Subject: Competition robot for our school team

Hello,

Our team needs a six-wheeled mobile robot that gathers foam balls, shoots them and ends each match by lifting itself on a bar. We want two a year: one to compete and one to practise with.

The balls are 178 mm across and weigh 0.14 kg. The robot should pick them off carpet over a width of at least 400 mm, carry five, and shoot into an opening 2.5 m up from 4 to 7 m away. It must aim 100 degrees to either side without turning its base. It should reach 3.5 m/s and turn on the spot. Matches last under three minutes, indoors, with hard knocks from other robots.

The bar is round, 42 mm thick, with its axis 1.6 m above the floor while level; we hook on then. The robot, 68 kg with bumpers, must rise at least 200 mm clear of the floor. The bar may then tilt by 14.5 degrees. The robot must travel along it to level it, and must neither drop nor slide when power is cut.

League limits: frame outline 3,048 mm round, 1,143 mm high at the start, 56.7 kg without battery and bumpers, and never more than 305 mm of reach past the frame. We make the bumpers (83 mm thick, 127 mm high); give us fixings for them. The battery is a 12 V, 18 Ah block of 181 x 77 x 167 mm and 5.9 kg, behind a 120 A main breaker. We change it between matches and want that done in a minute.

Material and bought parts should stay under 8,000 euros a robot. A general prototype shop will build it. It casts, welds, moulds, machines, prints, forms and cuts most things, and has the usual suppliers for extrusions, forgings, plating and standard parts.

Regards,
Team mentor

---

## What one match loads

Knocks apart, the heaviest load is at the end: 68 kg on the bar, 68 × 9.81 = 667 N. The bar's top is at 1,600 + 21 = 1,621 mm, so a hook must start low and pass that height. The outline limit gives a frame of 795 × 690 mm, 2,970 mm round. Five balls, the battery and the lift must share it.

## Choices at the limits

| Question | Chosen | Also weighed | Why it loses |
|---|---|---|---|
| Wheels | Middle axle 3 mm low | All six level | Scrub takes 188/312 = 60% of the grip in a turn, against 141/312 = 45% |
| Ball store | Upright tower | Open hopper, 2 × 3 balls | At 356 mm wide it can't stand between the drive encoders, 343 mm apart; above them it still needs a separate lift to the shooter |
| Mast | Two stages of 550 mm, 864 mm high | One stage up to 1,143 mm | It reaches, but carries the head's motor about 280 mm higher while driving |
| Raising the mast | Constant-force springs | A second powered rope | Another motor, controller and their price |
| Frame | Riveted tube and gussets | Welded tube | Welding fixtures and straightening for two frames a year; heat softens 6061-T6 |
| Turret leads | Slack loop | Slip ring | It would carry two motors' currents for only 240° of turn |

## Ball path, floor to flywheel

The intake swings 72° over the front bumper. Its outer roller has seven compliant wheels over 445 mm. Two belts on a sloping floor narrow to 161 mm at the tower's mouth. The left one runs slower, so that two balls abreast roll round each other.

Between floor and deck there are about 770 mm, or 4.3 balls: four stand in the tower and the fifth waits at its mouth. The lowest front shaft turns twice as fast as its neighbours, so that a rolling ball enters at belt speed.

The turret turns on a ball slewing ring with a 196 mm bore, which passes the ball. The gap between flywheel and hood is 190.2 − 50.8 = 139 mm, a 39 mm squeeze. At 6,500 rpm the wheel's surface runs at 34.6 m/s, and a ball rolling along the hood leaves at about half, 17 m/s, some 27° upward. The two wheels' rims alone store ½ × 0.00103 × 681² = 239 J; the ball leaves with ½ × 0.14 × 17² = 20 J.

## Hanging on a bar that tilts

Both stages raise the hook's lip from 724 to 1,824 mm. A winch hauls the mast down on one layer of 4 mm rope. A spring-driven pin drops into a six-toothed wheel when air or power fails; the robot sinks at most π × 44/6 = 23 mm.

A rubber-treaded roller in the hook drives along the bar. Its steel shaft has a bearing on each side: 667 × 62/4 = 10,300 N mm, over 201 mm³ (the hexagon's inscribed circle), is 51 MPa.

The hook lies 311 mm behind the middle axle, so the robot hangs nose-down. The mast's foot then sees an estimated 667 × 0.3 = 200 N m. Even all of that on the column's section through its windows (4,640 mm³) gives 43 MPa. Steel rivets hold the mast's foot.

## Torque asked and given

| Axis | Asked | Given |
|---|---|---|
| Drive, each side | Wheel slip at full grip: 667/2 × 0.0775 = 26 N m | 2 × 2.6 × 10.3 = 54 N m stall |
| Intake pivot | Estimated 4 kg at 0.25 m: 10 N m | Two 19 mm cylinders at 4.1 bar, pulling it up: 2 × 103 N × 75 mm = 15 N m |
| Intake rollers | Estimated 20 N at 28 mm: 0.6 N m | 1.5 N m rated |
| Funnel belts | Estimated 20 N at 14 mm: 0.3 N m | 1.5 N m rated |
| Conveyor | Estimated 100 N at 30 mm: 3 N m | 6 N m rated |
| Turret | Estimated 0.12 kg m², full speed in 0.1 s: 3 N m | 20 N m rated |
| Mast up | Stages, estimated 85 N | 2 × 73 = 146 N |
| Winch | (667 + 60 N of spring) × 22 mm = 16 N m | 16 N m at 40 A after losses |
| Traverse | 667 × sin 14.5° × 18 mm = 3 N m | 10 N m; brake 0.3 × 35 = 10.5 N m |

## Pieces for two robots a year

The price rules out dedicated moulds and dies, apart from two plain mould halves for the tread.

| Pieces | Material | Process, and what it asks |
|---|---|---|
| Rails, posts, uprights, column | 6061-T6 tube | Sawn square, windows routed or milled, drilled in jigs |
| Pan, gussets, bumper and intake brackets, ramp, deck | 5052-H32, 2 and 3 mm | Laser; bends of 3 mm inside radius |
| Bearing blocks, gearbox plates, shooter cheeks | 6061-T6, 6.35 mm | Laser, then bearing seats bored |
| Hexagon shafts | 7075-T6; C45 for flywheel and hook | Sawn, ends and clip grooves turned |
| Panels, intake cheeks, hood liner | Polycarbonate | Routed or milled; liner bent hot |
| Conveyor rollers, light pulleys, hexagon spacers | PETG; PA12 for the turret's toothed ring, throat guide, funnel idlers and lead sheave | Printed, with 0.25 mm play on the hexagon |
| Mast pads, shoes, carriage plates | Acetal | Routed |
| Winch drum, hook roller | 6061-T6; NBR tread | Turned and broached; tread cured on the roller |
| Lock wheel | 304 stainless | Laser |

Motors, planetary gearboxes, gears, chains, belts, bearings, wheels, air parts and electrics are bought, all but the camera's light board. Drive and winch shafts have no clip groove where torque passes; on each middle axle a spacer keeps gear and sprocket apart.

## Leads that must move

The turret's leads lie in a 600 mm loop on a shelf; the furthest turn takes 450 mm. The leads to the mast's head run over a sheave as the lifting rope does, so their length is the same at every height. Thirteen motor controllers share one CAN line.

## Building and servicing

1. Rivet the frame, with the winch's drum between its inner rails.
2. Fit the drive, air parts, battery tray and funnel.
3. Raise the tower. Each conveyor shaft is stacked on the bench and enters from the open near side.
4. Add electrics, turret, shooter and intake.
5. Lower the nested mast stages from above; rig springs, ropes and leads.

The battery leans rearward in its tray, with its foot inside the tower. It slides up, tips upright and leaves through a cut-out in the tower's rear panel.

## Verdict on each target

- **Two a year:** met; only jigs, the hood liner's bending form and the plain tread mould are special.
- **Outline:** met, 2,970 of 3,048 mm.
- **Start height:** met, 1,108 mm at the hood, of 1,143 mm.
- **Reach:** met, 268 mm past the frame, of 305 mm.
- **Mass:** to be tested. The budget is 59 kg, or 53.1 without battery. With leads and hoses I estimate 56.0 to 56.7 kg without battery, so there may be no margin. The hook frame's extra 35 mm adds 0.04 kg, and the winch's one-way clutch and higher ratio, the hook's stronger front wall and any guard for the head's motor, all asked for below, come on top: at the upper estimate the robot is then over the 56.7 kg limit, and must shed the excess before release. Where it comes off has to be worked out once these parts are chosen and the robot weighed. At 56.7 kg, the battery leaves 5.4 kg for bumpers within the 68 kg.
- **Speed:** met. Free speed is 4.46 m/s; at 3.5 m/s the motors still push with about 300 N.
- **Turning on the spot:** to be tested on carpet.
- **Pick-up width:** met, 445 mm of driven wheels for the 400 mm asked; how balls climb the bumper and feed in from the edges is to be tested.
- **Five balls:** to be tested, as four plus one.
- **Shot from 4 to 7 m:** to be tested; air drag on foam is large.
- **Aim:** met, 120° each way for the 100° asked.
- **Bar height:** met, with 1,824 − 1,621 = 203 mm to spare.
- **Lifting 68 kg:** to be tested. The winch has almost no margin at 40 A, and relies on a climb of seconds; its gearbox must get a higher ratio than 20 : 1 before release. The first stage's bent flanges, on which the column's guide bearings press, need a load test too.
- **Floor clearance:** to be tested; 507 mm if it hung level, less nose-down. The front bumper's lower edge lies √(792² + 1,073²) = 1,334 mm from the bar's axis, so with the bar level at least 1,600 − 1,334 = 266 mm stay at any such angle, for the 200 mm asked. A tilted bar can hold the robot lower, which is to be tested.
- **Tilted bar and power cut:** missed, as the robot can still drop a little. The brake holds 3.5 times the load, and the pin stops the robot within one tooth, or 23 mm. That jolt and the tread's grip, which must exceed 0.26, are to be tested. The roller's lips reach only 10 mm down beside the bar, so swinging while nose-down must be tested too. So that no swing can throw 68 kg off the bar, the hook frame's front wall reaches 2 mm past the bar's underside; 35 mm shorter, it would cover less than a quarter of the bar. It is only 3.2 mm thick and free from the roller's top down: beside its bearing it yields at 240 × 65/50 = 312 N, under half the robot's weight. Hanging nose-down, the robot presses the bar to the hook's back, but a hard swing or a knock can load this wall, so it must be made thicker or backed by a plate, sized for that load, and its bending is then to be tested. Even 23 mm is a drop, which the brief rules out: before release the lock wheel needs square notches and a one-way clutch on its shaft, good for well over the winch's 16 N m, so that the pin can stay in throughout the climb and the drum can't turn back. The long spacer beside the wheel can make room for the clutch. Its hardened seat on the aluminium shaft, the wheel's hub round it, and how the pin finds a notch before the rope bears the robot have to be worked out.
- **Bumper fixings:** met, on all four sides; the side bumpers sit 20 mm higher (40 to 167 mm) than the front and rear ones (20 to 147 mm).
- **Battery in a minute:** to be tested.
- **Main breaker and three minutes:** to be tested. The breaker sits between the battery's plug and the distribution panel. A steady 120 A would take 120 × 3/60 = 6 of the 18 Ah, but a battery gives less at such currents, so charge and motor heat need a full match.
- **Knocks:** to be tested.
- **Price:** not costed; the parts list has yet to be priced against the 8,000 euros. Riveted tube, flat laser parts, prints and the spring-raised mast serve it.

Weak spots still open: the head's motor stands 66 mm behind the frame and its leads about 75 mm, above the bumper, so the league's inspector must see this early. A wide bow of 175 mm would be hit 175 − 83 = 92 mm before the bumper when the robot backs against a wall, so the leads turn back just behind the motor, in bends of 19 and 14 mm radius. That leaves 83 − 75 = 8 mm: a wall that presses the bumper in further still reaches them, and then the motor. Either a guard on the uprights must take that knock, or the motor must move forward. All ten inputs of the main controller are used. The model still has the 20 : 1 winch gearbox, the 3.2 mm hook wall, no guard for the head's motor, and a lock wheel without square notches or one-way clutch.

design.py (build123d, millimetres) builds the pieces and their assembly, and ends with product, the parts list, where each made piece names the folder of its shop programs. Part 1 of 7:

FILE: design.py
"""Six-wheel ball-shooting competition robot. x forward, z up; the origin lies on the floor under the middle axle."""
import math
from contextlib import contextmanager

from build123d import *


def radial(r, degrees, about=(0, 0)):
    return about[0] + r * math.cos(math.radians(degrees)), about[1] + r * math.sin(math.radians(degrees))


def towards(a, b):
    return math.degrees(math.atan2(b[1] - a[1], b[0] - a[0]))


def belt_centres(teeth, small, large):
    """How far apart two pulleys stand in a stock belt; all three are given by their teeth."""
    rise, centres = (large - small) * BELT_PITCH / math.tau, teeth * BELT_PITCH / 2
    for _ in range(6):
        slope = math.asin(rise / centres)
        centres = ((teeth - (small + large) / 2) * BELT_PITCH / 2 - rise * slope) / math.cos(slope)
    return round(centres, 1)


# ---------------------------------------------------------------- stock and standard faces
TUBE, TALL, WALL = 25.4, 50.8, 3.2          # 1 x 1, 2 x 1 and 2 x 2 inch tube, 1/8 inch wall
THIN, SHEET, PLATE = 2, 3, 6.35
BEND_R = 3                                  # inside radius of every bend on the brake
BEND = BEND_R + SHEET
HEX, HEX_BORE, HEX_PRINTED = 12.7, 12.75, 12.95     # 1/2 inch hexagon shaft, and the bores that slide on it
BEARING_D, BEARING_W, FLANGE_D = 28.575, 7.95, 31.1                 # FR8 flanged bearing
RACE_D = 19                                 # its inner ring
PRESS = 0.015                               # interference of a bearing in its seat
SEAT = BEARING_D - PRESS
SOFT_SEAT = 28.5                            # in polycarbonate, which still grips at 60 degrees C
GROOVE_D, GROOVE_W, CLIP_T = 10, 1.25, 1.2          # DIN 6799 size 10
SMALL_GROOVE_D, SMALL_GROOVE_W, SMALL_CLIP_T = 8, 1.05, 1       # DIN 6799 size 8
SHAFT_END, SHAFT_CHAMFER = 2, 0.5           # what stands beyond a clip's groove
PLAY = 0.1                                  # end play of a stack on its shaft
SHIM = 1.5                                  # DIN 988 shims, picked from 1 to 2 in all, leave that play whatever stock and paint add up to
FLOAT = 0.5                                 # end play where nothing needs to be placed closely
RIVET_D, RIVET_HOLE = 4.8, 4.9
M3, M4, M5, M6, M8, M10 = 3, 4, 5, 6, 8, 10         # screws in tapped holes get thread-locker, except beside polycarbonate, where they are patched
NO_10, G_EIGHTH = 4.83, 9.73                # #10-32 UNF, and the G 1/8 pipe thread
PITCH = {M3: 0.5, M4: 0.7, M5: 0.8, M6: 1, M10: 1.5, NO_10: 0.794, G_EIGHTH: 0.907}
FREE = {M3: 3.4, M4: 4.5, M5: 5.5, M6: 6.6, M8: 8.4, NO_10: 5.1}
MOTOR_D, MOTOR_L, MOTOR_SHAFT, MOTOR_SHAFT_L = 60, 58.3, 8, 35      # CIM face: 8 mm keyed shaft
PILOT_D, PILOT_HOLE, BOLT_R = 19.05, 19.2, 25.4                     # CIM face: 3/4 inch pilot, #10-32 holes on a 2 inch circle
SMALL_MOTOR_D = 36                          # 550 size
GEARBOX_W, SMALL_MOTOR_L = 44, 46          # stacked planetary gearboxes
MODULE, HUB_W, FACE_W = 1.27, 12.7, 9.5     # gears of 20 diametral pitch
BELT_PITCH, BELT_W, BELT_T, RIM = 5, 9, 1.5, 1.5    # HTD 5M belts; RIM is a pulley's flange
HTD_DEPTH, HTD_FLOOR_R, HTD_TIP_R = 2.15, 1.65, 0.48        # the HTD 5M groove
SPACER_D, SPACER_BORE, ROD_D = 9.5, 5.3, 12.7
SHOULDER_D, SHOULDER_HOLE, BUSH_D, BUSH_FLANGE = 8, 6.2, 12, 1.5        # ISO 7379 shoulder screws, 8 mm
WASHER_M6, WIDE_WASHER = (6.4, 12, 1.6), (5.3, 15, 1.2)                 # ISO 7089 and ISO 7093: bore, outside, thickness

# ---------------------------------------------------------------- frame
FRAME_X, FRAME_Y = 397.5, 345               # half length; half width
RAIL_Z = 55
RAIL_MID, RAIL_TOP = RAIL_Z + TALL / 2, RAIL_Z + TALL
RAIL_OUT = 285
RAIL_IN, RAIL_Y, RAIL_END = RAIL_OUT - TUBE, RAIL_OUT - TUBE / 2, FRAME_X - TUBE
END_X = FRAME_X - TUBE / 2
SPROCKET_TEETH, CHAIN_LINKS, CHAIN_PITCH = 17, 106, 6.35        # ANSI 25 chain
AXLE_PITCH, TYRE_D, DROP = (CHAIN_LINKS - SPROCKET_TEETH) / 2 * CHAIN_PITCH, 155, 3
AXLE_Z = {-1: TYRE_D / 2 + DROP, 0: TYRE_D / 2, 1: TYRE_D / 2 + DROP}
TRUSS_PITCH, TRUSS_BASE, TRUSS_TIP, TRUSS_R = AXLE_PITCH / 5, 18.6, 20.4, 3.5
RAIL_EYE = (352, 86, 22)                    # round window at each end: x, z, diameter
OUTRIGGER_X, OUTRIGGER_W = 139, 76.2        # they carry the side bumpers (40 to 167 high), which are left off
BRACKET_W, BRACKET_H = 44, 50
BRACKET_HOLES = [(x, z) for x in (-12.7, 12.7) for z in (14.5, 40)]
BRACKET_RIVETS = [(x, y) for x in (-12.7, 12.7) for y in (25, FRAME_Y - RAIL_Y)]    # y from the frame's edge
END_BRACKET_RIVETS = [(0, 18), (0, 40)]
# the front and the rear bumper (20 to 147 high) lie on an end rail: two M6 bolts go through it, and four through two mounts on its top
MOUNT_Y, MOUNT_H, BUMPER_BOLT = 172, 38, (236, RAIL_MID - 10)
MOUNT_HOLES, MOUNT_RIVETS = [(x, 24) for x in (-12.7, 12.7)], [(x, 16) for x in (-12.7, 12.7)]
CORNER_END, CORNER_SIDE = (-4, 36, 58), (22, 42)        # a gusset's rivets in each rail, inward from the corner
CORNER_MAST = [(40, 55), (66, 55), (53, 77)]            # and the rear ones' in the mast's rail
CORNER_RIVETS = [(0, y) for y in CORNER_END] + [(x, 0) for x in CORNER_SIDE]
BUFFER_IN, BUFFER_D, BUFFER_H, BUFFER_SEAT_T, KEY_HOLE = 14, 25, 40, 5, 12      # the intake lands on a buffer in each front corner
BUFFER_Y = RAIL_Y - BUFFER_IN
STOW_BUFFER, STOW_BUFFER_H = (148.5, 253.5), 30         # stowed, each cheek's heel lies on a buffer on a side bracket's foot; x and y
TEE_CROSS, TEE_ALONG = (0, 22), (22, 35)    # in the cross rail and in the inner rail
TEE_RIVETS = [(0, y) for y in TEE_CROSS] + [(x, 0) for x in TEE_ALONG]
POST_IN = 97                                # the inner rails and the tower's posts
POST_Y, POST_OUT = POST_IN + TUBE / 2, POST_IN + TUBE
MAST_X, MAST_RAIL_Y = -332, 228
INNER_START = MAST_X + TALL / 2
TEE_X = (INNER_START - TUBE / 2, END_X)
TOWER_X, TOWER_HALF = -25, 146
POST_X = {e: TOWER_X + e * (TOWER_HALF - TUBE / 2) for e in (-1, 1)}
FOOT_POST_Z, FOOT_RAIL_Z, FOOT_RAIL_X = (113.5, 124.5, 135.5), 92, (0, 27, 52)
PAN_SIDE_X, PAN_INNER_X, PAN_END_Y = (-340, -270, -170, -12, 12, 170, 270, 340), (-215, -10, 140, 350), (-200, 0, 200)       # the pan's rivets
PAN_MAST, PAN_INNER_STEEL = [(x, s * y) for x in (-13, 13) for y in (130, 205) for s in (-1, 1)], -294      # steel ones in and beside the mast's rail
PIVOT = (280, 135)                          # the intake's pivot
PIVOT_RIVETS, FOOT_RIVET_Y = (277, 303), TUBE / 2
ANCHOR_SCREWS, ANCHOR_FOOT_L, ANCHOR_GAP, ANCHOR_PIN_L, NUT_STRIP_W = (-98.5, -74.5), 36, 19.05, 25, 16       # each cylinder's fork stands on a channel that is screwed to the rail
RAMP_AT, RAMP_TILT = (349.5, 165), 13
RAMP_FEET = {"rear": (-198, (26, 40)), "front": (-24, (66, 84))}        # along the ramp, and the rivets under it
WINCH_X, LOCK_SCREWS = -260, (-10, 10)
WINCH_BOLTS = [(y, RAIL_MID + z) for y in (-27, 27) for z in (-14.5, 14.5)]     # through the mast's rail
TRAY_AT, TRAY_TILT = (-164.6, 58.5), 28     # the battery's lower rear edge
TRAY_BOLTS = [(12, 12), (11, 38), (26, 14)]         # in the tray's side: from its back, and from its foot
MAST_STRAP_RAIL = [(87, RAIL_MID), (49, RAIL_MID)]
ROPE_POST = (MAST_X + 1, 47)                # the cascade rope's fixed end is spliced into an eye bolt here
EYE_D, EYE_WIRE, EYE_COLLAR, EYE_SHANK = 10, 4, (10, 3), 65
EYE_Z = EYE_COLLAR[1] + (EYE_D + EYE_WIRE) / 2 + 1
TANK_X, TANK_CLIP_Y = (245, 315), 38
COMPRESSOR_AT, COMPRESSOR_FEET, COMPRESSOR_H = (-232, 178), [(x, y) for x in (-40, 40) for y in (-33, 33)], 105
AIR_BLOCK_AT, AIR_BLOCK_FEET, REGULATOR_AT, REGULATOR_FEET = (125, 178), [(0, -16), (0, 16)], (195, 188), [(-11, -11), (11, 11)]

# ---------------------------------------------------------------- drive
BLOCK_L, BLOCK_H, BLOCK_BOLT, BLOCK_RISE, BLOCK_SLOT = 76, 42, 29, 4, 9         # bearing blocks
PULLER_L, PULLER_EYE, PULLER_W, SOCKET_HOLE = 70, 12, 6, 14                     # a DIN 444 eye bolt pulls each end axle against its chain
PULLER_Y, PULLER_Z = RAIL_IN - PLATE - PULLER_W / 2, AXLE_Z[1] - BLOCK_RISE
SPROCKET_W, CHAIN_ROWS = 19, (4, 13.5)
SPROCKET_R = CHAIN_PITCH / 2 / math.sin(math.pi / SPROCKET_TEETH)
WHEEL_Y = RAIL_OUT + BEARING_W + PLAY
WHEEL_W, RIM_R, CASING_R, SPOKES, LUGS = 38, 50.5, 65, 6, 30
WHEEL_SPIN, TYRE_SEAM = {-1: -22, 0: 0, 1: -8}, 50
SPROCKET_Y = RAIL_IN - BEARING_W - PLAY - SPROCKET_W
PINION, STAGE_GEAR, STAGE_PINION, AXLE_GEAR = 14, 50, 18, 52        # teeth
DRIVE_RATIO = STAGE_GEAR / PINION * AXLE_GEAR / STAGE_PINION
CLUSTER_Z = MODULE * (STAGE_PINION + AXLE_GEAR) / 2                 # above the axle
MOTOR_LEAN = 26
DRIVE_MOTORS = [radial(MODULE * (PINION + STAGE_GEAR) / 2, a, (0, CLUSTER_Z)) for a in (MOTOR_LEAN, 180 - MOTOR_LEAN)]
DRIVE_MOTOR_TURN = (MOTOR_LEAN - 90, 180 - MOTOR_LEAN)
DRIVE_MOTOR_SCREWS = [radial(BOLT_R, a + k, m) for m, a in zip(DRIVE_MOTORS, (MOTOR_LEAN, -MOTOR_LEAN)) for k in (90, 270)]
GEARBOX_BOLTS = [(-44, -6), (44, -6), (-58, 22), (58, 22)]
GEARBOX_WINDOWS = [(-30, 22), (30, 22)]
MOTOR_FACE_Y = 229
GEARBOX_GAP = 2 * (HUB_W + BEARING_W - PLATE + SHIM + PLAY)
GEARBOX_IN = MOTOR_FACE_Y - 2 * PLATE - GEARBOX_GAP                 # the inner plate's inner face
GEAR_Y = GEARBOX_IN + BEARING_W + SHIM + PLAY
GEARBOX_STAND = RAIL_IN - PLATE - MOTOR_FACE_Y
AXLE_CLIP = WHEEL_Y + WHEEL_W + SHIM
END_AXLE_GROOVES = (SPROCKET_Y - GROOVE_W, AXLE_CLIP)
MID_AXLE_GROOVES = (GEAR_Y - GROOVE_W, AXLE_CLIP)       # both lie beyond gear and wheel, where no torque passes
CLUSTER_GROOVES = (GEARBOX_IN - FLOAT / 2 - GROOVE_W, MOTOR_FACE_Y + FLOAT / 2)


# ---------------------------------------------------------------- tower and conveyor
TOWER_TOP, COLUMN_X, ROW_PITCH, TOP_ROW = 847.4, 100.4, 186, 798
ROWS = {-1: [TOP_ROW - k * ROW_PITCH for k in (3, 2, 1, 0)], 1: [271] + [TOP_ROW - k * ROW_PITCH for k in (2, 1, 0)]}    # rear and front
STRAP_Z = ROWS[1][2]
PLATE_IN, PLATE_OUT = 18.5, TOWER_HALF - COLUMN_X                   # a bearing plate, from its shaft
PLATE_SCREWS, PLATE_PIN = [(PLATE_OUT - 8, z) for z in (-9.3, 9.3)], (PLATE_OUT - 10.4, 0)
STRIP_W, STRIP_H = 23, 47
PANEL_RIVETS = {-1: (160, 193, 279, 381, 463.5, 564, 654.5, 753), 1: (160, 315, 381, 463.5, 564, 654.5, 753)}
LOWER_PANEL, UPPER_PANEL_Z, NOTCH_X, NOTCH_H, TOP_NOTCH = (148, 576), 647, 75.5, 62, (79.5, 767)
END_PANEL_Z, END_PANEL_TOP, END_RIVETS = {-1: 260, 1: 310}, 773, (330, 520, 735)
HATCH_W, HATCH_TOP = 190, 400               # the battery leaves through this cut-out in the rear panel
TOP_RAIL_Z, TOP_RAIL_HALF = TOWER_TOP - TUBE / 2, TOWER_HALF - TUBE
TOP_RIVETS, TOP_PANEL_RIVET, TOP_POST_RIVETS, DECK_RIVETS = (88, 100.5, 113), 69.5, (798, 817), (94, 112)
POST_SLOTS, POST_SLOT = (278, 381, 469, 580, 675, 783), (16, 72)    # in each post's front and rear wall, between the end panels' rivets
BOARD_BOLTS = (175, 545)                    # the electrics' board
BALL_SENSORS = {"lower": 205, "upper": 720}     # heights; the lower one looks across the tower's mouth, where a ball waits at the throat wheels
PANEL_VENTS = (42, 390, 44, 320)            # two windows behind the board, beside the balls' track: x, z, width and height
ROLLER_D, ROLLER_W, BAND_W, CROWN = 60, 110, 30, 0.6                # the belts on the rollers, and the crown that keeps each in its lane
LANE = ROLLER_W / 3
THROAT_D, THROAT_W = ROLLER_D / 2, 38       # the lowest front shaft turns twice as fast: a ball that rolls on the ramp then enters at the belts' speed
THROAT_WHEEL_W = (ROLLER_W - THROAT_W) / 2
ROLLER_HUB, ROLLER_WALL, ROLLER_SPOKES = 20, 2.4, 6
CONVEYOR_CLIP = POST_OUT + BEARING_W + PLAY
TRAIN_Y = CONVEYOR_CLIP + SHIM
TRAIN_CLIP = TRAIN_Y + 2 * HUB_W + PLAY
REVERSER, SMALL_PULLEY = 40, 18             # teeth
CONVEYOR_MOTOR_X = COLUMN_X - MODULE * REVERSER
CONVEYOR_FACE, CONVEYOR_GEARBOX = POST_OUT + PLATE + 30 + SHEET, 45
CONVEYOR_COLLAR = CONVEYOR_FACE - TRAIN_Y - 2 * HUB_W
CONVEYOR_BOLTS = [(x, z) for x in (-26, 26) for z in (-26, 26)]

# ---------------------------------------------------------------- turret
DECK_Y, DECK_NOSE, OPENING_D = 137, 210, 196                        # the opening passes a ball of 178
DECK_TOP = TOWER_TOP + SHEET
GREEN_D, GREEN_T = 258, 5
SLEW_Z, SLEW_SPLIT, SLEW_D, SLEW_H, SLEW_GAP = DECK_TOP + GREEN_T, 214, 232, 10, 0.6
FIXED_BOLTS = [radial(102.5, a) for a in (45, 135, 225, 315)]
TURNING_BOLTS = [radial(111.5, a) for a in (30, 150, 210, 330)]
TAPPING_PILOT = 2.3
RING_TEETH, RING_SCREWS = 160, [radial(120.3, a) for a in (15, 90, 165, 195, 270, 345)]
TURRET_Z, TURRET_T, TURRET_D = SLEW_Z + SLEW_H, 5, 262
TURRET_MOTOR_X, BELT_TAKE_UP = belt_centres(176, SMALL_PULLEY, RING_TEETH), 2
TURRET_ENCODER, TURRET_GEARBOX, TURRET_RANGE = 18.4, 62, 120
TURRET_BELT_Z = (SLEW_Z + SLEW_GAP + TURRET_Z) / 2
TURRET_COLLAR = TURRET_BELT_Z - HUB_W / 2 - TOWER_TOP
# 6 degrees past each limit switch, a lug of the turret's plate meets a block on the deck; the plate's corners pass inside the block, and its lugs inside the pinion
TURRET_STOP, TURRET_CORNER_R, TURRET_LUG_R, TURRET_LUG_W = TURRET_RANGE + 6, 152, 161, 21
STOP_BLOCK, STOP_BLOCK_Y = (30, 16, 18), 161.5
STOP_SCREWS = [(x, STOP_BLOCK_Y) for x in (-8, 8)]
GUIDE_R, GUIDE_SPAN, GUIDE_FLANGE, GUIDE_TOP = 93, 90, 3, 30        # the throat's guide backs a ball from the deck up to the hood
# the turret's leads hang in a loop between two clips, one on an arm that passes over the pinion and one on the tower, and lie on a shelf
CLIP_D, CLIP_W, CLIP_BAND, CLIP_TAB, CLIP_REACH = 18, 12, 1.5, 3, 17
ARM_T = 4
TURRET_CLIP, TOWER_CLIP = (-119, 162), (-95, 722)       # x and y from the turret's axis; x and z from the tower's middle
TURRET_CLIP_SCREW, TOWER_CLIP_SCREW = (TURRET_CLIP[0], TURRET_CLIP[1] - CLIP_REACH), (-TOWER_CLIP[0], TOWER_CLIP[1] + CLIP_REACH)
SHELF_Z, SHELF_W, SHELF_LIP = 660, 130, 28
SHELF_RIVETS, SHELF_WINDOWS = [(x, SHELF_Z + 18) for x in (-90, 0, 90)], [(-124, 32), (-10, 44)]      # each window's x and length

# ---------------------------------------------------------------- shooter; x and z from the flywheel's axis
FLYWHEEL_AT, FLYWHEEL_D, FLYWHEEL_W = (63, 925), 101.6, 50.8
FLYWHEEL_TREAD, FLYWHEEL_RIM, FLYWHEEL_WEB = 6, 9, 6
WEB_HOLE, WEB_HOLES = 14, [radial(24, a) for a in range(10, 370, 60)]       # in the flywheels and the encoder's pulley
CHEEK_Y = 92
CHEEK_OUT, CHEEK_FOOT = CHEEK_Y + PLATE, TURRET_Z + TURRET_T - FLYWHEEL_AT[1]
MOTOR_PULLEY, ENCODER_PULLEY = 30, 55       # teeth
NOSE_X = belt_centres(62, SMALL_PULLEY, MOTOR_PULLEY)
NOSE_R, HOOD_R, HOOD_BOLT_R, LINER_T = 44.5, 207, 198, 1.5
HOOD_ANGLES, HOOD_END = (120, 140, 160, 180), 118
HOOD_BOLTS = [radial(HOOD_BOLT_R, a) for a in HOOD_ANGLES]
NOSE_BOLTS = [(NOSE_X + 10.5, z) for z in (-36.5, 36.5)]
SPARE_HOLES = ([radial(HOOD_BOLT_R, a) for a in (130, 150, 170, 187)] + [radial(184.5, a) for a in (119.5, 130.5, 150, 170, 187.5)] + [(-44.5, 69), (NOSE_X + 38, 0)])
HOOD_SLOTS = [(123.5, 4), (134, 12.5), (153.5, 13), (173.5, 10.5)]          # first angle and span, at radius 189
CHEEK_WINDOWS = [[(-115, 134), (-91, 153), (-76, 125), (-90, 63)], [(-126, 131), (-141, 113), (-154, 96), (-98, 61)],
                 [(-159, 87), (-170, 62), (-177, 35), (-112, 15), (-102, 51)], [(-178, 26), (-180, 4), (-180, -19), (-112, -1), (-112, 6)],
                 [(-180, -28), (-112, -10), (-130, -36), (-178, -36)], [(-69, 116), (-51, 86), (-52, 64), (-37, 57), (-17, 15), (-80, 54)],
                 [(-30, 70), (11, 51), (5, 21), (-6, 20)], [(20, 46), (42, 41), (14, 16)],
                 [(54, 42), (69, 25), (62, 5), (21, 5), (21, 14)], [(54, -46), (69, -25), (62, -5), (21, -5), (21, -14)],
                 [(-66, 32), (-28, 13), (-28, 5), (-66, 5)], [(-66, -5), (-15, -5), (-38, -30), (-66, -22)],
                 [(-11, -18), (-5, -19), (-5, -36), (-23, -36), (-23, -47), (-42, -47)], [(2, -19), (11, -18), (38, -42), (34, -46), (16, -47), (16, -36), (2, -36)]]
HEEL_SLOT = (-196, -37)
NOSE_SLOTS = [(98, 20), (14, 42), (-56, 42), (-118, 20)]                    # at radius 34.5 round the motor
ANGLE_LEG, ANGLE_L, ANGLE_HOLE, ANGLE_PITCH, ANGLE_X = 19.05, 38.1, 12, 12.7, 83.7      # ANGLE_X from the turret's axis
ANGLE_Y = CHEEK_OUT + ANGLE_HOLE
ENCODER_X = TOWER_X - FLYWHEEL_AT[0]
TRIANGLE_BOLTS = [(-38, -47), (37, -47), (0, 50)]
BELT_Y = CHEEK_Y + BEARING_W + PLAY + SHIM          # where the pulleys start
TRIANGLE_Y = BELT_Y + 2 * HUB_W + 2 * PLAY + GROOVE_W + BEARING_W - PLATE
FLYWHEEL_GROOVE = BELT_Y + HUB_W
LINER_SCREW_Y, CAMERA_SCREW_Y, LINER_HALF = 75, 24, CHEEK_Y - 1
LINER_R = HOOD_BOLT_R - ROD_D / 2
LIGHT_T, LIGHT_BORE, LIGHT_PLUG = 1.6, 16, 21                             # its leads pass the plate under the camera
GROMMET_AT, GROMMET_HOLE = (0, -LIGHT_PLUG - 0.5), 10                     # round the body of that plug
LIGHT_W, LIGHT_H, LIGHT_HOLES, LENS_D, LIGHT_GAP = 56, 50, [(x, y) for x in (-23, 23) for y in (-20, 20)], 14, 4


# ---------------------------------------------------------------- intake; x and z from its pivot, stowed
INTAKE_SWING = 72                           # lowered, the rollers drive a ball up over the front bumper (83 thick, 20 to 147 high), which is taken off here
INTAKE_PULLEY, INTAKE_PINION = 30, 15       # teeth
ROLLER_PITCH = belt_centres(63, SMALL_PULLEY, SMALL_PULLEY)
INTAKE_ROLLERS = [(-115, 253)]
INTAKE_ROLLERS.append(radial(ROLLER_PITCH, 39.3, INTAKE_ROLLERS[0]))
INTAKE_ROLLERS.append(radial(ROLLER_PITCH, 12.7, INTAKE_ROLLERS[1]))
INTAKE_MOTOR_TURN = 255
INTAKE_MOTOR = radial(belt_centres(52, INTAKE_PINION, INTAKE_PULLEY), INTAKE_MOTOR_TURN, INTAKE_ROLLERS[0])
HEEL_Z = RAIL_TOP + SHEET + STOW_BUFFER_H - PIVOT[1]        # the heel stands behind the side bracket
INTAKE_OUTLINE = [(-122, 279), (-141, 259), (-158, 233), (-180, 152), (-182, 118), (-177.5, 85), (-165, 58), (-138, 21), (-138, HEEL_Z), (-113, HEEL_Z), (-74, -12), (-42, -27),
                  (18, -29), (18, 4), (4.5, 37), (4.5, 65), (21, 120), (37.5, 170), (112, 374), (-35, 341.5)]
INTAKE_CORNERS = [20, 20, 60, 60, 60, 60, 60, 10, 3, 30, 60, 20, 18, 18, 20, 60, 60, 60, 18.5, 18.5]
TIE_HOLES = [radial(15.5 * k, a, at) for at, a in (((-75, 292.5), 39.3), ((21, 339), 12.7)) for k in (-1, 0, 1)]
TIE_RODS = [TIE_HOLES[k] for k in (0, 2, 3, 5)]
INTAKE_OUT = RAIL_IN - BUSH_FLANGE
INTAKE_IN = INTAKE_OUT - PLATE
INTAKE_CLIP, INTAKE_BELT_Y = INTAKE_IN - PLAY - SHIM - HUB_W, INTAKE_OUT + 3.4
TIE_TUBE_D, TIE_TUBE_WALL = 14, 2           # loose on each tie rod, so that a ball rolls past it
TIE_GROOVE = 231.5                          # a clip at each end keeps it out of the belts' lanes
SLEEVE_D, TUBE_D, TUBE_WALL, PLUG_L = 32, 28.6, 1.6, 20
TUBE_HALF = INTAKE_CLIP - GROOVE_W - PLAY - THIN
GRIP = 0.97                                 # rubber is stretched over its seat
GRIP_WHEEL_D, GRIP_WHEEL_W, GRIP_WHEELS, GRIP_PITCH = 56, 25.4, 7, 70
CYLINDER_AT, ROD_PIN = (-32, 205.5), (223.5, 209)           # in the robot's x and z
CYLINDER_D, CYLINDER_BODY, CYLINDER_ROD, ROD_TIP, TANG_W = 23, (10, 209), 6.35, 348, 18
CYLINDER_REACH, CYLINDER_PORTS = math.dist(CYLINDER_AT, ROD_PIN), (17, 200)     # a port under each head
ROD_BLOCK, ROD_BLOCK_AT, ROD_BLOCK_TURN, ROD_SEAT, ROD_SEAT_D, ROD_HOLE = 50.8, (9.5, 7.5), 42, 14, 12, CYLINDER_ROD + 0.05
PIVOT_BRACKET = [(270, 0), (310, 0), (310, 46), (286, 67), (270, 67)]       # z above the rail

# ---------------------------------------------------------------- funnel; along the ramp, and across it
RAMP_FRONT, RAMP_WAIST, RAMP_TAIL, RAMP_HALF = 47, -212, -395, 232
TONGUE_AT, TONGUE_HALF, TONGUE_L, TONGUE_BEND, TONGUE_RELIEF = -22, 117, 67, 24, 4          # the ramp's middle is bent down to the bumper's top, so that no lip kicks a ball
RAMP_CUT_BACK = (-6, 170)                   # beside it, up to the motors
RAMP_SLOT_W = 30                            # slots run the way that the balls roll; each is given by its y and its two ends
RAMP_SLOTS = [(0, -165, -40), (42, -165, -40), (84, -120, -40), (67, -385, -235)]
TIE_MOUNTS = [(34, s * 200) for s in (-1, 1)]       # a riveted saddle for a cable tie on each front tip
FUNNEL_DRIVE, FUNNEL_IDLER = (0, 200), (-160, 96)           # the belts end 161 apart, and push a ball into the tower; across
FUNNEL_SPAN = math.dist(FUNNEL_DRIVE, FUNNEL_IDLER)
FUNNEL_GEARBOX, FUNNEL_COLLAR, RED_WHEEL_D, FUNNEL_PULLEY_D, FUNNEL_PULLEY_W, FUNNEL_BELT_W = 46, 0.5, 48, 28, 19.8, 16
FUNNEL_CAP, IDLER_FLANGE = (40, 4), (33, 1.2)       # the driving pulley's upper flange, and both of the idler's
FUNNEL_STACK = FUNNEL_PULLEY_W + FUNNEL_CAP[1]
FUNNEL_BELT_Z = FUNNEL_GEARBOX + FUNNEL_COLLAR + HUB_W
WALL_POSTS, WALL_Z, WALL_SCREWS, WALL_ENDS = (56, 140), (98, 158), (110, 136), (-3, 165)
WALL_POST_L, IDLER_POST_D = 160, 16
POST_WASHER_D = 25                          # they spread a knock on a wall into the ramp
RAMP_FOOT_L, RAMP_FOOT_RIVETS = 38, (15, 29)
SCOOP_R, SCOOP_W = 180, 80                  # it keeps a ball against the lowest front roller until the rear one grips too
SCOOP_SCREWS = [(RAMP_TAIL + u, y) for u in (12, 36) for y in (-24, 24)]


# ---------------------------------------------------------------- mast; x from its middle
STAGE_TRAVEL, MAST_TOP, COLUMN_TOP = 550, 860, 864
CHANNEL_HALF, CHANNEL_DEPTH, BUMPER_H = 62, 30, 8
CHANNEL_Z = RAIL_TOP + BUMPER_H
COLUMN_AT, CARRIAGE_T, SLIDE_PLAY, SPOOL_PLAY = -37, 8, 0.4, 0.3
CHANNEL_Y = TALL / 2 + CARRIAGE_T + SLIDE_PLAY          # the tips of the first stage's flanges
CHANNEL_OUT = CHANNEL_Y + CHANNEL_DEPTH
UPRIGHT_Y = CHANNEL_OUT + SHEET + SLIDE_PLAY            # the uprights' slotted faces
UPRIGHT_OUT = UPRIGHT_Y + TUBE
GUIDE_D, GUIDE_W, GUIDE_HUB = 22, 7, 12                 # 608 bearings
CARRIAGE_SLEEVE, CARRIAGE_SPACER_D = CARRIAGE_T + 3, 16
TRACK_PLAY, CHANNEL_PLAY = 0.35, 0.7                    # of a bearing in the extruded upright, and in the bent channel
TRACK_X = TALL / 2 - WALL - TRACK_PLAY - GUIDE_D / 2
STAGE_GUIDES = [(TRACK_X, 126), (-TRACK_X, 132), (TRACK_X, 270), (-TRACK_X, 276)]
CARRIAGE_GUIDES = [(e * (CHANNEL_HALF - SHEET - CHANNEL_PLAY - GUIDE_D / 2), z) for e in (-1, 1) for z in (136, 276)]
LIP, SHOE_Z, SHOE_T, SHOE_SCREWS = 4.5, (145, 257), 10, [(0, 153), (0, 249)]      # each shoe hooks behind its upright's lips, so that the stage ties the uprights together
SLOT_HALF, SHOE_NECK = TALL / 2 - WALL - LIP, WALL + 2 * SLIDE_PLAY
SHOE_NECK_HALF = SLOT_HALF - 1.2
GUIDE_SPACER = SHEET + SHOE_NECK + 0.5
STAGE_WINDOWS, STAGE_WINDOW, COLUMN_WINDOWS, COLUMN_WINDOW = (350, 460, 570, 680), (36, 90), (365, 460, 555, 650), (28, 70)
FLOOR_ROD = (COLUMN_AT, 121)
CARRIAGE_Z, CARRIAGE_TOP = FLOOR_ROD[1] + SPACER_D / 2, 288
CARRIAGE_BOLTS, ROPE_BOLT = [(-22, 160), (-22, 250)], (28, 160)
SHEAVE_AT, SHEAVE_D, SHEAVE_W, ROPE_D = (11, 838), 32, 19.8, 4
SHEAVE_GROOVE = CHANNEL_OUT - SHEET - PLAY - ROPE_POST[1]       # from the face that lies on the web
BOBBIN_D, BOBBIN_CORE, BOBBIN_L, BOBBIN_LANE, BOBBIN_GROOVE = 16, 10, 18, ROPE_D + 0.5, ROPE_POST[1] - TALL / 2 - CARRIAGE_T       # the rope's other end is spliced round it
CARRIAGE_STOP = (CARRIAGE_GUIDES[1][0], CARRIAGE_GUIDES[1][1] + STAGE_TRAVEL + GUIDE_D / 2 + M5 / 2)
# the traverse's leads are reeved like the rope, in the near channel: from a clip on the mast's rail over a sheave of the first stage to a clip on the carriage, and then up inside the column
LEAD_SHEAVE_AT, LEAD_SHEAVE_D, LEAD_SHEAVE_RIM, KEEPER_AT = (0, 812), 60, 68, (0, 852)
HEAD_LEAD_D, LEAD_GROOVES = {"sensor": 4, "power": 5.5, "brake": 3}, {"sensor": 3.75, "brake": 9.15, "power": 15.3}        # from the face that lies on the web
LEAD_CLIP_D, LEAD_CLIP_REACH, CLIP_SPACER_L = 9.5, 12, 11
RAIL_CLIP_SCREW, CARRIAGE_CLIP_SCREW = (MAST_X - 12.5, -15), (LEAD_SHEAVE_AT[0] + LEAD_SHEAVE_D / 2 + LEAD_CLIP_REACH, 212)     # the robot's x and y; x and z
BUSHING_HOLE, BUSHING_BORE, LEAD_INLET, LEAD_OUTLET = 12.7, 10.5, (0, 187), (LEAD_CLIP_REACH, 745)      # y and z, in the column's front and rear wall
# the leads turn back behind the motor in a bow, within the bumper's depth: the robot's x and z of each corner, and the y of the way out and back
HEAD_BOWS = {"power": ([(-437, 735), (-470, 740)], 66, 16), "sensor": ([(-440, 727), (-468, 722)], 54, 11), "brake": ([], 0, 0)}
SENSOR_PLUG = (7, 13, 12)
TIE_H, TIE_Z, TIE_RIVET_Y, TIE_RIVET_Z = 70, (CHANNEL_Z + 35, 808), 49, (-24, 0, 24)
BEHIND_TRACK = UPRIGHT_Y + 16.5                         # holes in an upright's sides lie here, where no bearing runs
STRAP_T, MAST_STRAP_UP = 5, [(BEHIND_TRACK, z) for z in (116, 133, 150)]
SPOOL_Z, SPOOL_D, SPOOL_FLANGE, COIL_D, TAPE_W, TAPE_T, TAPE_POST = 830, 38, 44, 56, 38, 0.4, 17
TAPE_Y, TAPE_ANCHOR = CHANNEL_OUT + SHEET + TAPE_POST, (0, sum(SHOE_Z) / 2)
SPOOL_Y, SPOOL_WINDOW = UPRIGHT_OUT + SPOOL_FLANGE / 2 + 1, 40      # the coil dips into a window; the back stays whole above and below it
SPOOL_BORE = SPACER_D + SPOOL_PLAY
SPOOL_CHEEK_Z, CHEEK_SCREW, NUT_PLATE_Z = (773, 849), (BEHIND_TRACK, 781), 810
STAGE_STOP = (UPRIGHT_Y + 10.5, STAGE_GUIDES[3][1] + STAGE_TRAVEL + GUIDE_D / 2 + SPACER_D / 2)      # a guide bearing meets the spacer on this screw
HEAD_SCREWS = [STAGE_STOP, (SPOOL_Y, SPOOL_Z)]
GUARD_Z, GUARD_SCREWS = (767, 801), [(x, 782) for x in (-9.5, 9.5)]
MAST_MAGNET = (TALL / 2 + 5.5, 180)                     # Hall switches on the far upright find it at both ends of the travel, and at the end of a climb
HEAD_Z, HEAD_GEARBOX, HEAD_BRAKE = 786.5, 45, 13
HOOK_L, HOOK_BOSS, HOOK_D, HOOK_WAIST, HOOK_LIP, HOOK_COVE, HOOK_TREAD = 49, 3, 56, 36, 3, 41, 3
COVE_R = (HOOK_COVE ** 2 + (HOOK_D - HOOK_WAIST) ** 2) / (4 * (HOOK_D - HOOK_WAIST))
HEAD_FACE, HEAD_LEADS = COLUMN_AT + TALL / 2 - WALL, -40
HOOK_FRAME, HOOK_FRAME_Z, HOOK_MOUTH_Z = 63.5, (724, MAST_TOP), 815     # cut from 2 1/2 inch square tube; it holds a bearing on each side of the roller, and reaches past the bar's underside
HOOK_SCREWS = [(y, z) for y in (-14, 14) for z in (826, 850)]
HOOK_BEARINGS = (2 * WALL, HOOK_FRAME)                  # the frame's inner faces, from the gearbox's face
HOOK_START = HOOK_BEARINGS[0] + BEARING_W - PLATE + FLOAT / 2
HOOK_GROOVE = HOOK_START + HOOK_BOSS + HOOK_L
FENDER_Z, FENDER_HALF, FENDER_SCREWS, LEAD_POST_Z, LEAD_POST_L = 837.5, 28, (-12, 12), 696, 17
DRUM_D, DRUM_FLANGE, DRUM_LANE, DRUM_RIM, DRUM_TURNS = 40, 60, 50, 3, 11        # 8 working and 3 dead turns in one layer
WINCH_FRAME, WINCH_GEARBOX, SOCKET, BOSS_D, KNOT_ROOM = 76.2, 45, 15, 20, 9     # the frame is cut from 3 x 3 inch tube
KNOT_R, KNOT_HOLE, ROPE_HOLE, TURNED_HEX = 14, 5.5, 4.5, HEX_BORE + 0.05
LOCK_D, LOCK_T, LOCK_TEETH, LOCK_PIN, LOCK_STROKE, LOCK_BLOCK_W, LOCK_BLOCK_H = 48, 6, 6, 6, 7, 32, 16
WINCH_RATIO = math.degrees(4 / (DRUM_D + ROPE_D))        # degrees of the drum for each mm that one stage rises
CLIMB_END = 15 * 360 / LOCK_TEETH / WINCH_RATIO         # a tooth of the lock, 173 up: a 42 bar that tilts by 14.5 degrees is still 20 above the channels
WINCH_IN = WINCH_FRAME / 2 - WALL                       # a bearing stands in each side wall, close beside the drum
DRUM_HALF = WINCH_IN - (BEARING_W - PLATE) - FLOAT / 2
DRUM_BARREL = (DRUM_HALF - KNOT_ROOM - DRUM_RIM - DRUM_LANE, DRUM_HALF - KNOT_ROOM - DRUM_RIM)
FIRST_TURN = DRUM_BARREL[0] + ROPE_HOLE / 2
LAST_TURN = FIRST_TURN + (DRUM_TURNS - 1) * ROPE_D
WINCH_GROOVE = POST_IN - (BEARING_W - PLATE) - FLOAT / 2 - GROOVE_W         # the only one, beyond the lock wheel, where no torque passes
LOCK_Y = WINCH_GROOVE - LOCK_T / 2
WINCH_SPACER = (WINCH_IN + PLATE + FLOAT / 2, WINCH_GROOVE - LOCK_T)


# ---------------------------------------------------------------- battery, electrics and air
BATTERY = (77, 167, 181)                    # thick, high, wide: 12 V 18 Ah
TRAY_SIDE, TRAY_LIP, TRAY_WINDOWS, TRAY_SLOT = 34, 60, [(18.5, v) for v in (52.5, 108.5, 137.5)], (28, 81, 28, 3)
TRAY_IN = POST_IN - SHEET
TRAY_BACK_WINDOW = (86, 48, 120, 60)        # one on each side of the top strap: its middle (up and across), its height and its width
BATTERY_POLES, POLE_WELL = {"minus": 44, "plus": 64}, (18, 30)      # the poles lie in a well, so deep and wide, at the far top corner
BOARD_Y, BOARD_Z = POST_OUT + SHEET + 17, (162, 570)
BOARD_FACE = BOARD_Y + PLATE
# each unit on the board: its middle (x from the tower's middle, z), its width, height and depth
SCREWED = {"Distribution panel": ((0, 292), 120, 193, 39), "Main controller": ((-50, 478), 143, 146, 30), "Main breaker": ((-106, 232), 49, 74, 34)}
TAPED = {"Regulator module": ((104, 282), 52, 56, 20), "Pneumatic module": ((100, 216), 57, 70, 20), "Valve manifold": ((-106, 350), 44, 70, 32)}
PLUG_AT, PLUG, PLUG_SCREWS = (-104, 292), (78, 36, 18), [(-6, y) for y in (-9, 9)]      # the battery's plug in its socket
CONTROLLER = (70, 35, 25.5)
SOCKET_W, SOCKET_H, BRANCHES = 9, 3, 16
# the sockets on each unit's top, from its middle
SOCKETS = {"Battery plug": {"battery plus": (22, 7), "battery minus": (22, -7), "plus": (-22, 7), "minus": (-22, -7)},
           "Main breaker": {"battery": (0, 14), "panel": (0, -14)},
           "Distribution panel": {"plus": (-14, -70), "minus": (14, -70), "CAN": (0, -40), "controller": (24, 70), "regulator": (0, 70), "pneumatics": (-24, 70),
                                  **{k: (48 if k > 7 else -48, 20 * (k % 8) - 70) for k in range(BRANCHES)}},
           "Main controller": {"supply": (-57, -45), "CAN": (-57, 30), "lamp": (-57, 50), "radio": (-15, 48), "USB": (15, 48), **{k: (57, 14 * k - 49) for k in range(8)}, 8: (33, -49), 9: (33, -35)},
           "Regulator module": {"supply": (11, -13), "radio": (11, 13), "light": (-11, 13)},
           "Pneumatic module": {"CAN in": (-13, -18), "CAN out": (0, -18), "supply": (13, -18), "compressor": (13, 0), "intake coil": (13, 18), "lock coil": (0, 18), "brake": (-13, 18), "pressure": (-13, 0)},
           "Valve manifold": {"intake coil": (-9, 19), "lock coil": (-9, 7), "inlet": (9, 19), "lock": (9, 7), **{(s, k): (9 * s, 13 * k - 19) for s in (-1, 1) for k in (0, 1)}},
           "Motor controller": {"supply": (-17, 0), "CAN in": (0, -7), "CAN out": (0, 7), "sensor": (17, 0)},
           "Gyro": {"CAN in": (-8, 6), "CAN out": (8, 6), "supply": (0, -6)},
           "Radio": {"supply": (-30, -10), "data": (-10, -10)}}
BOARD_CONTROLLERS = {"turret": (124, 350), "conveyor": (85, 350), "right flywheel": (85, 474), "left flywheel": (124, 474)}
PAN_CONTROLLERS = {**{f"{hand} drive {end}": (e * 38, s * 143, 90 - 90 * e) for s, hand in ((-1, "right"), (1, "left")) for e, end in ((-1, "rear"), (1, "front"))},
                   "intake": (226, -205, 0), "right funnel": (250, -150, 0), "left funnel": (250, 150, 0), "winch": (-106, -180, 180), "traverse": (-206, 20, 90)}       # x, y, heading
RADIO_AT, LAMP_AT, GYRO_AT = (0, 790), (44, 515), (15, 0)
BALL_SENSOR = (20, 31, 12)
CASES = {**{name: unit[1:] for name, unit in (SCREWED | TAPED).items()}, "Battery plug": PLUG, "Motor controller": CONTROLLER, "Radio": (130, 60, 28), "Gyro": (40, 34, 10), "Ball sensor": BALL_SENSOR}
TANK_D, TANK_L, TANK_Z = 60, 146, RAIL_Z + 37
AIR_BLOCK, AIR_BLOCK_TAPS, AIR_BLOCK_PORTS = (20, 92, 20), {"Vent valve": -32, "Pressure gauge": 0, "Pressure switch": 32}, {-1: -11, 1: -38}      # in at the rear, out at the front
REGULATOR, PIPE_THREAD, RELIEF_AT = (32, 32, 30), 6, (-42, 0)
THROTTLES, THROTTLE_Z = (-19, -6), 12       # in the exhausts of the intake's valve


BALLS, BALL_KG, HANGING_KG = 5, 0.14, 68    # balls of 178 mm; the robot with its bumpers, when it hangs on the bar


# ================================================================ shapes that many pieces share
ON_FLOOR = (Align.CENTER, Align.CENTER, Align.MIN)
UP, DOWN, AHEAD, BEHIND, FAR, NEAR = (0, 0, 1), (0, 0, -1), (1, 0, 0), (-1, 0, 0), (0, 1, 0), (0, -1, 0)


def holes(points, d):
    """Round holes in the open sketch."""
    with Locations(*points):
        Circle(d / 2, mode=Mode.SUBTRACT)


def hexagon(across, mode=Mode.ADD):
    RegularPolygon(across / 2, 6, major_radius=False, mode=mode)


def rounded(points, radius):
    """A polygon with all its corners rounded."""
    with BuildSketch() as outline:
        with BuildLine():
            Polyline(*points, close=True)
        make_face()
        fillet(outline.vertices(), radius)
    return outline.sketch


def disc(d, z0, z1, mode=Mode.ADD, at=(0, 0)):
    with Locations((*at, z0)):
        Cylinder(d / 2, z1 - z0, align=ON_FLOOR, mode=mode)


def block(x0, x1, y0, y1, z0, z1, mode=Mode.ADD):
    with Locations((x0, y0, z0)):
        Box(x1 - x0, y1 - y0, z1 - z0, align=(Align.MIN,) * 3, mode=mode)


def bore(points, way, d, depth):
    """Holes that enter the open part at these points."""
    with Locations(*[Plane(origin=p, z_dir=way).location for p in points]):
        Cylinder(d / 2, depth, align=ON_FLOOR, mode=Mode.SUBTRACT)


def hex_bore(across, z0, z1):
    with BuildSketch(Plane.XY.offset(z0)) as section:
        hexagon(across)
    extrude(section.sketch, z1 - z0, mode=Mode.SUBTRACT)


def printed_bore(z0, z1, lead=0.8):
    """For the hexagon shaft, with a lead-in at both ends."""
    hex_bore(HEX_PRINTED, z0, z1)
    r = HEX_PRINTED / 2
    for end, way in ((z0, 1), (z1, -1)):
        turned([(0, end), (r + lead, end), (r - lead, end + 2 * lead * way), (0, end + 2 * lead * way)], Mode.SUBTRACT)


def turned(profile, mode=Mode.ADD):
    """Revolves a list of (radius, z) about z."""
    with BuildSketch(Plane.XZ) as half:
        with BuildLine():
            Polyline(*profile, close=True)
        make_face()
    revolve(half.sketch, Axis.Z, mode=mode)


def tube(plane, w, h, length):
    with BuildSketch(plane) as section:
        Rectangle(w, h)
        Rectangle(w - 2 * WALL, h - 2 * WALL, mode=Mode.SUBTRACT)
    extrude(section.sketch, length)


def folded(upright, x0, x1, foot):
    """A sheet bent once. The upright (a sketch in x and z, from z = BEND) lies at y = 0 to SHEET; the foot lies on z = 0 and runs to y = foot."""
    with BuildSketch(Plane.YZ.offset(x0)) as section:
        with Locations((BEND, BEND)):
            Circle(BEND)
            Circle(BEND_R, mode=Mode.SUBTRACT)
        Rectangle(BEND, BEND, align=Align.MIN, mode=Mode.INTERSECT)
        with Locations((BEND, 0)):
            Rectangle(foot - BEND, SHEET, align=Align.MIN)
    extrude(section.sketch, x1 - x0)
    extrude(Plane.XZ.offset(-SHEET) * upright, SHEET, dir=(0, -1, 0))


def hex_shaft(z0, z1, grooves):
    """Hexagon bar with chamfered ends; each groove is given by its lower flank."""
    with BuildPart() as part:
        with BuildSketch(Plane.XY.offset(z0)):
            hexagon(HEX)
        extrude(amount=z1 - z0)
        r = HEX / 2 - SHAFT_CHAMFER
        for end, way in ((z0, 1), (z1, -1)):
            turned([(r, end), (r + 2, end), (r + 2, end + 2 * way)], Mode.SUBTRACT)
        for z in grooves:
            turned([(GROOVE_D / 2, z), (HEX, z), (HEX, z + GROOVE_W), (GROOVE_D / 2, z + GROOVE_W)], Mode.SUBTRACT)
    return part.part


def spacer(length, d=SPACER_D, hole=SPACER_BORE):
    with BuildPart() as part:
        turned([(hole / 2, 0), (d / 2 - 0.3, 0), (d / 2, 0.3), (d / 2, length - 0.3), (d / 2 - 0.3, length), (hole / 2, length)])
    return part.part


def hex_spacer(length):
    with BuildPart() as part:
        disc(RACE_D, 0, length)
        printed_bore(0, length)
    return part.part


TAP_DEPTH, DRILL_DEPTH = 13, 17


def standoff(length, d, thread=M5, cross=()):
    """Round bar, tapped at both ends; cross lists the heights of M4 holes along x."""
    with BuildPart() as part:
        core = (thread - PITCH[thread]) / 2
        blind = [(0, DRILL_DEPTH + 0.6 * core), (core, DRILL_DEPTH), (core, TAP_DEPTH), (thread / 2, TAP_DEPTH), (thread / 2, 0), (d / 2 - 0.3, 0), (d / 2, 0.3)]
        turned(blind + [(r, length - z) for r, z in reversed(blind)])
        if cross:
            bore([(d / 2, 0, z) for z in cross], (-1, 0, 0), M4, d)
    return part.part


def spur_gear(teeth, backlash=0.12):
    """Involute outline, 20 degrees, with a tooth on +x."""
    pitch, alpha = MODULE * teeth / 2, math.radians(20)
    base, tip, root = pitch * math.cos(alpha), pitch + MODULE, pitch - 1.25 * MODULE

    def half(r):
        a = math.acos(min(base / r, 1))
        return math.degrees((math.pi * MODULE / 2 - backlash) / (2 * pitch) + math.tan(alpha) - alpha - math.tan(a) + a)

    low, step = max(base, root), 360 / teeth
    with BuildSketch() as outline:
        with BuildLine():
            for a in (k * step for k in range(teeth)):
                for way in (-1, 1):
                    ThreePointArc(*[radial(r, a + way * half(r)) for r in (low, (low + tip) / 2, tip)])
                    if low > root:
                        Line(radial(root, a + way * half(low)), radial(low, a + way * half(low)))
                Line(radial(tip, a - half(tip)), radial(tip, a + half(tip)))
                Line(radial(root, a + half(low)), radial(root, a + step - half(low)))
        make_face()
    return outline.sketch


def meshing(phase, teeth, direction, other):
    """The angle of a tooth of the other gear, which lies in that direction."""
    return direction + 180 + 180 / other - (phase - direction) * teeth / other


def pulley_r(teeth):
    return teeth * BELT_PITCH / math.tau - 0.57

def toothed(teeth, z0, z1):
    """The toothed barrel of an HTD pulley: each groove has a round floor, and opens outward over rounded tips."""
    r, step = pulley_r(teeth), 360 / teeth
    floor, tip, apart = r - HTD_DEPTH + HTD_FLOOR_R, r - HTD_TIP_R, HTD_FLOOR_R + HTD_TIP_R         # where the arcs' centres lie
    half = math.degrees(math.acos((floor ** 2 + tip ** 2 - apart ** 2) / (2 * floor * tip)))
    x, y = radial(tip, half)
    x, y = floor + (x - floor) * HTD_FLOOR_R / apart, y * HTD_FLOOR_R / apart
    with BuildLine(mode=Mode.PRIVATE) as tooth:
        ThreePointArc((x, -y), (r - HTD_DEPTH, 0), (x, y))
        for way in (-1, 1):
            TangentArc(radial(r, way * half), (x, way * y), tangent=radial(1, way * (half - 90)))
        CenterArc((0, 0), r, half, step - 2 * half)
    with BuildSketch(Plane.XY.offset(z0)) as outline:
        with BuildLine():
            add([tooth.line.rotate(Axis.Z, k * step) for k in range(teeth)])
        make_face()
    extrude(outline.sketch, z1 - z0, dir=(0, 0, 1))


def flanged(teeth, z0=0, width=HUB_W):
    toothed(teeth, z0 + RIM, z0 + width - RIM)
    for z in (z0, z0 + width - RIM):
        disc(2 * pulley_r(teeth) + 3.4, z, z + RIM)


def crowned(d, edges):
    """A pulley for flat belts, with a crown between each two of these heights."""
    r = d / 2
    with BuildSketch(Plane.XZ) as half:
        with BuildLine():
            Polyline((r - CROWN, edges[-1]), (0, edges[-1]), (0, edges[0]), (r - CROWN, edges[0]))
            for z0, z1 in zip(edges, edges[1:]):
                ThreePointArc((r - CROWN, z0), (r, (z0 + z1) / 2), (r - CROWN, z1))
        make_face()
    revolve(half.sketch, Axis.Z)


def loop(r1, r2, centres):
    """What a belt round two wheels encloses; the first is at the origin, the second on +x."""
    a = math.degrees(math.acos((r1 - r2) / centres))
    with BuildSketch() as outline:
        with BuildLine():
            ThreePointArc(radial(r1, a), (-r1, 0), radial(r1, -a))
            ThreePointArc(radial(r2, a, (centres, 0)), (centres + r2, 0), radial(r2, -a, (centres, 0)))
            for way in (a, -a):
                Line(radial(r1, way), radial(r2, way, (centres, 0)))
        make_face()
    return outline.sketch


def belt(r1, r2, centres, width=BELT_W):
    """A closed belt, about its middle plane; its teeth are left off"""
    with BuildPart() as part:
        extrude(loop(r1 + BELT_T, r2 + BELT_T, centres), width / 2, both=True)
        extrude(loop(r1, r2, centres), width / 2, both=True, mode=Mode.SUBTRACT)
    return part.part


# ================================================================ standard parts
def socket(across, top, depth):
    hex_bore(across, top - depth, top)


def make_cap_screw(d, length):
    head, key = {M3: (5.5, 2.5), M4: (7, 3), M5: (8.5, 4), M6: (10, 5), M8: (13, 6)}[d]
    with BuildPart() as part:
        turned([(0, -length), (0.38 * d, -length), (d / 2, 0.12 * d - length), (d / 2, 0), (head / 2, 0), (head / 2, 0.9 * d), (0.45 * head, d), (0, d)])
        socket(key, d, 0.55 * d)
    return part.part


def make_button_screw(d, length):
    head, key = {M3: (5.7, 2), M4: (7.6, 2.5), M5: (9.5, 3), M6: (10.5, 4), M8: (14, 5), NO_10: (9.2, 3.2)}[d]
    with BuildPart() as part:
        with BuildSketch(Plane.XZ):
            with BuildLine():
                Polyline((0.2 * head, 0.55 * d), (0, 0.55 * d), (0, -length), (0.38 * d, -length), (d / 2, 0.12 * d - length), (d / 2, 0), (head / 2, 0), (head / 2, 0.08 * d))
                RadiusArc((head / 2, 0.08 * d), (0.2 * head, 0.55 * d), -0.7 * head)
            make_face()
        revolve(axis=Axis.Z)
        socket(key, 0.55 * d, 0.33 * d)
    return part.part


NUT_H = 4.7


def make_nut():
    with BuildPart() as part:
        with BuildSketch():
            hexagon(8)
            holes([(0, 0)], M5)
        extrude(amount=NUT_H)
    return part.part


def make_lock_nut(d):
    across, high, whole = {M4: (7, 3.2, 5), M5: (8, 4.7, 6.2), M6: (10, 5.2, 7), M8: (13, 6.8, 9.2)}[d]
    with BuildPart() as part:
        with BuildSketch():
            hexagon(across)
        extrude(amount=high)
        turned([(0, high), (0.47 * across, high), (0.4 * across, whole), (0, whole)])
        disc(d, 0, whole, Mode.SUBTRACT)
    return part.part


def make_washer(hole, d, thick):
    with BuildPart() as part:
        with BuildSketch():
            Circle(d / 2)
            holes([(0, 0)], hole)
        extrude(amount=thick)
    return part.part


def make_rivet(grip):
    r, head, high = RIVET_D / 2, 0.875 * RIVET_D, 0.6 * RIVET_D
    with BuildPart() as part:
        with BuildSketch(Plane.XZ):
            with BuildLine():
                Polyline((head, 0), (r, 0), (r, -grip), (head, -grip))
                Line((0, high), (0, -grip - high))
                TangentArc((0, high), (head, 0), tangent=(1, 0))
                TangentArc((0, -grip - high), (head, -grip), tangent=(1, 0))
            make_face()
        revolve(axis=Axis.Z)
    return part.part


def make_e_clip(groove, thick):
    with BuildPart() as part:
        with BuildSketch():
            Circle(groove)
            Circle(groove / 2, mode=Mode.SUBTRACT)
            Rectangle(2 * groove, 0.84 * groove, align=(Align.MIN, Align.CENTER), mode=Mode.SUBTRACT)
        extrude(amount=thick)
    return part.part


def make_shim():
    with BuildPart() as part:
        with BuildSketch():
            Circle(10.5)
            holes([(0, 0)], 15)
        extrude(amount=SHIM)
    return part.part


def make_bearing_outer():
    """It fills a plate from z = 0 to PLATE; the flange lies above."""
    with BuildPart() as part:
        r = BEARING_D / 2
        turned([(RACE_D / 2 + 0.05, 0), (r - 0.3, 0), (r, 0.3), (r, PLATE), (FLANGE_D / 2, PLATE), (FLANGE_D / 2, BEARING_W), (r - 2, BEARING_W), (r - 2, BEARING_W - 0.5), (RACE_D / 2 + 0.05, BEARING_W - 0.5)])
        disc(RACE_D + 4.1, 2.45, 5.55, Mode.SUBTRACT)
    return part.part


def make_bearing_inner():
    with BuildPart() as part:
        disc(RACE_D, 0, BEARING_W)
        disc(RACE_D + 4, 2.5, 5.5)          # the row of balls
        hex_bore(HEX_BORE, 0, BEARING_W)
    return part.part
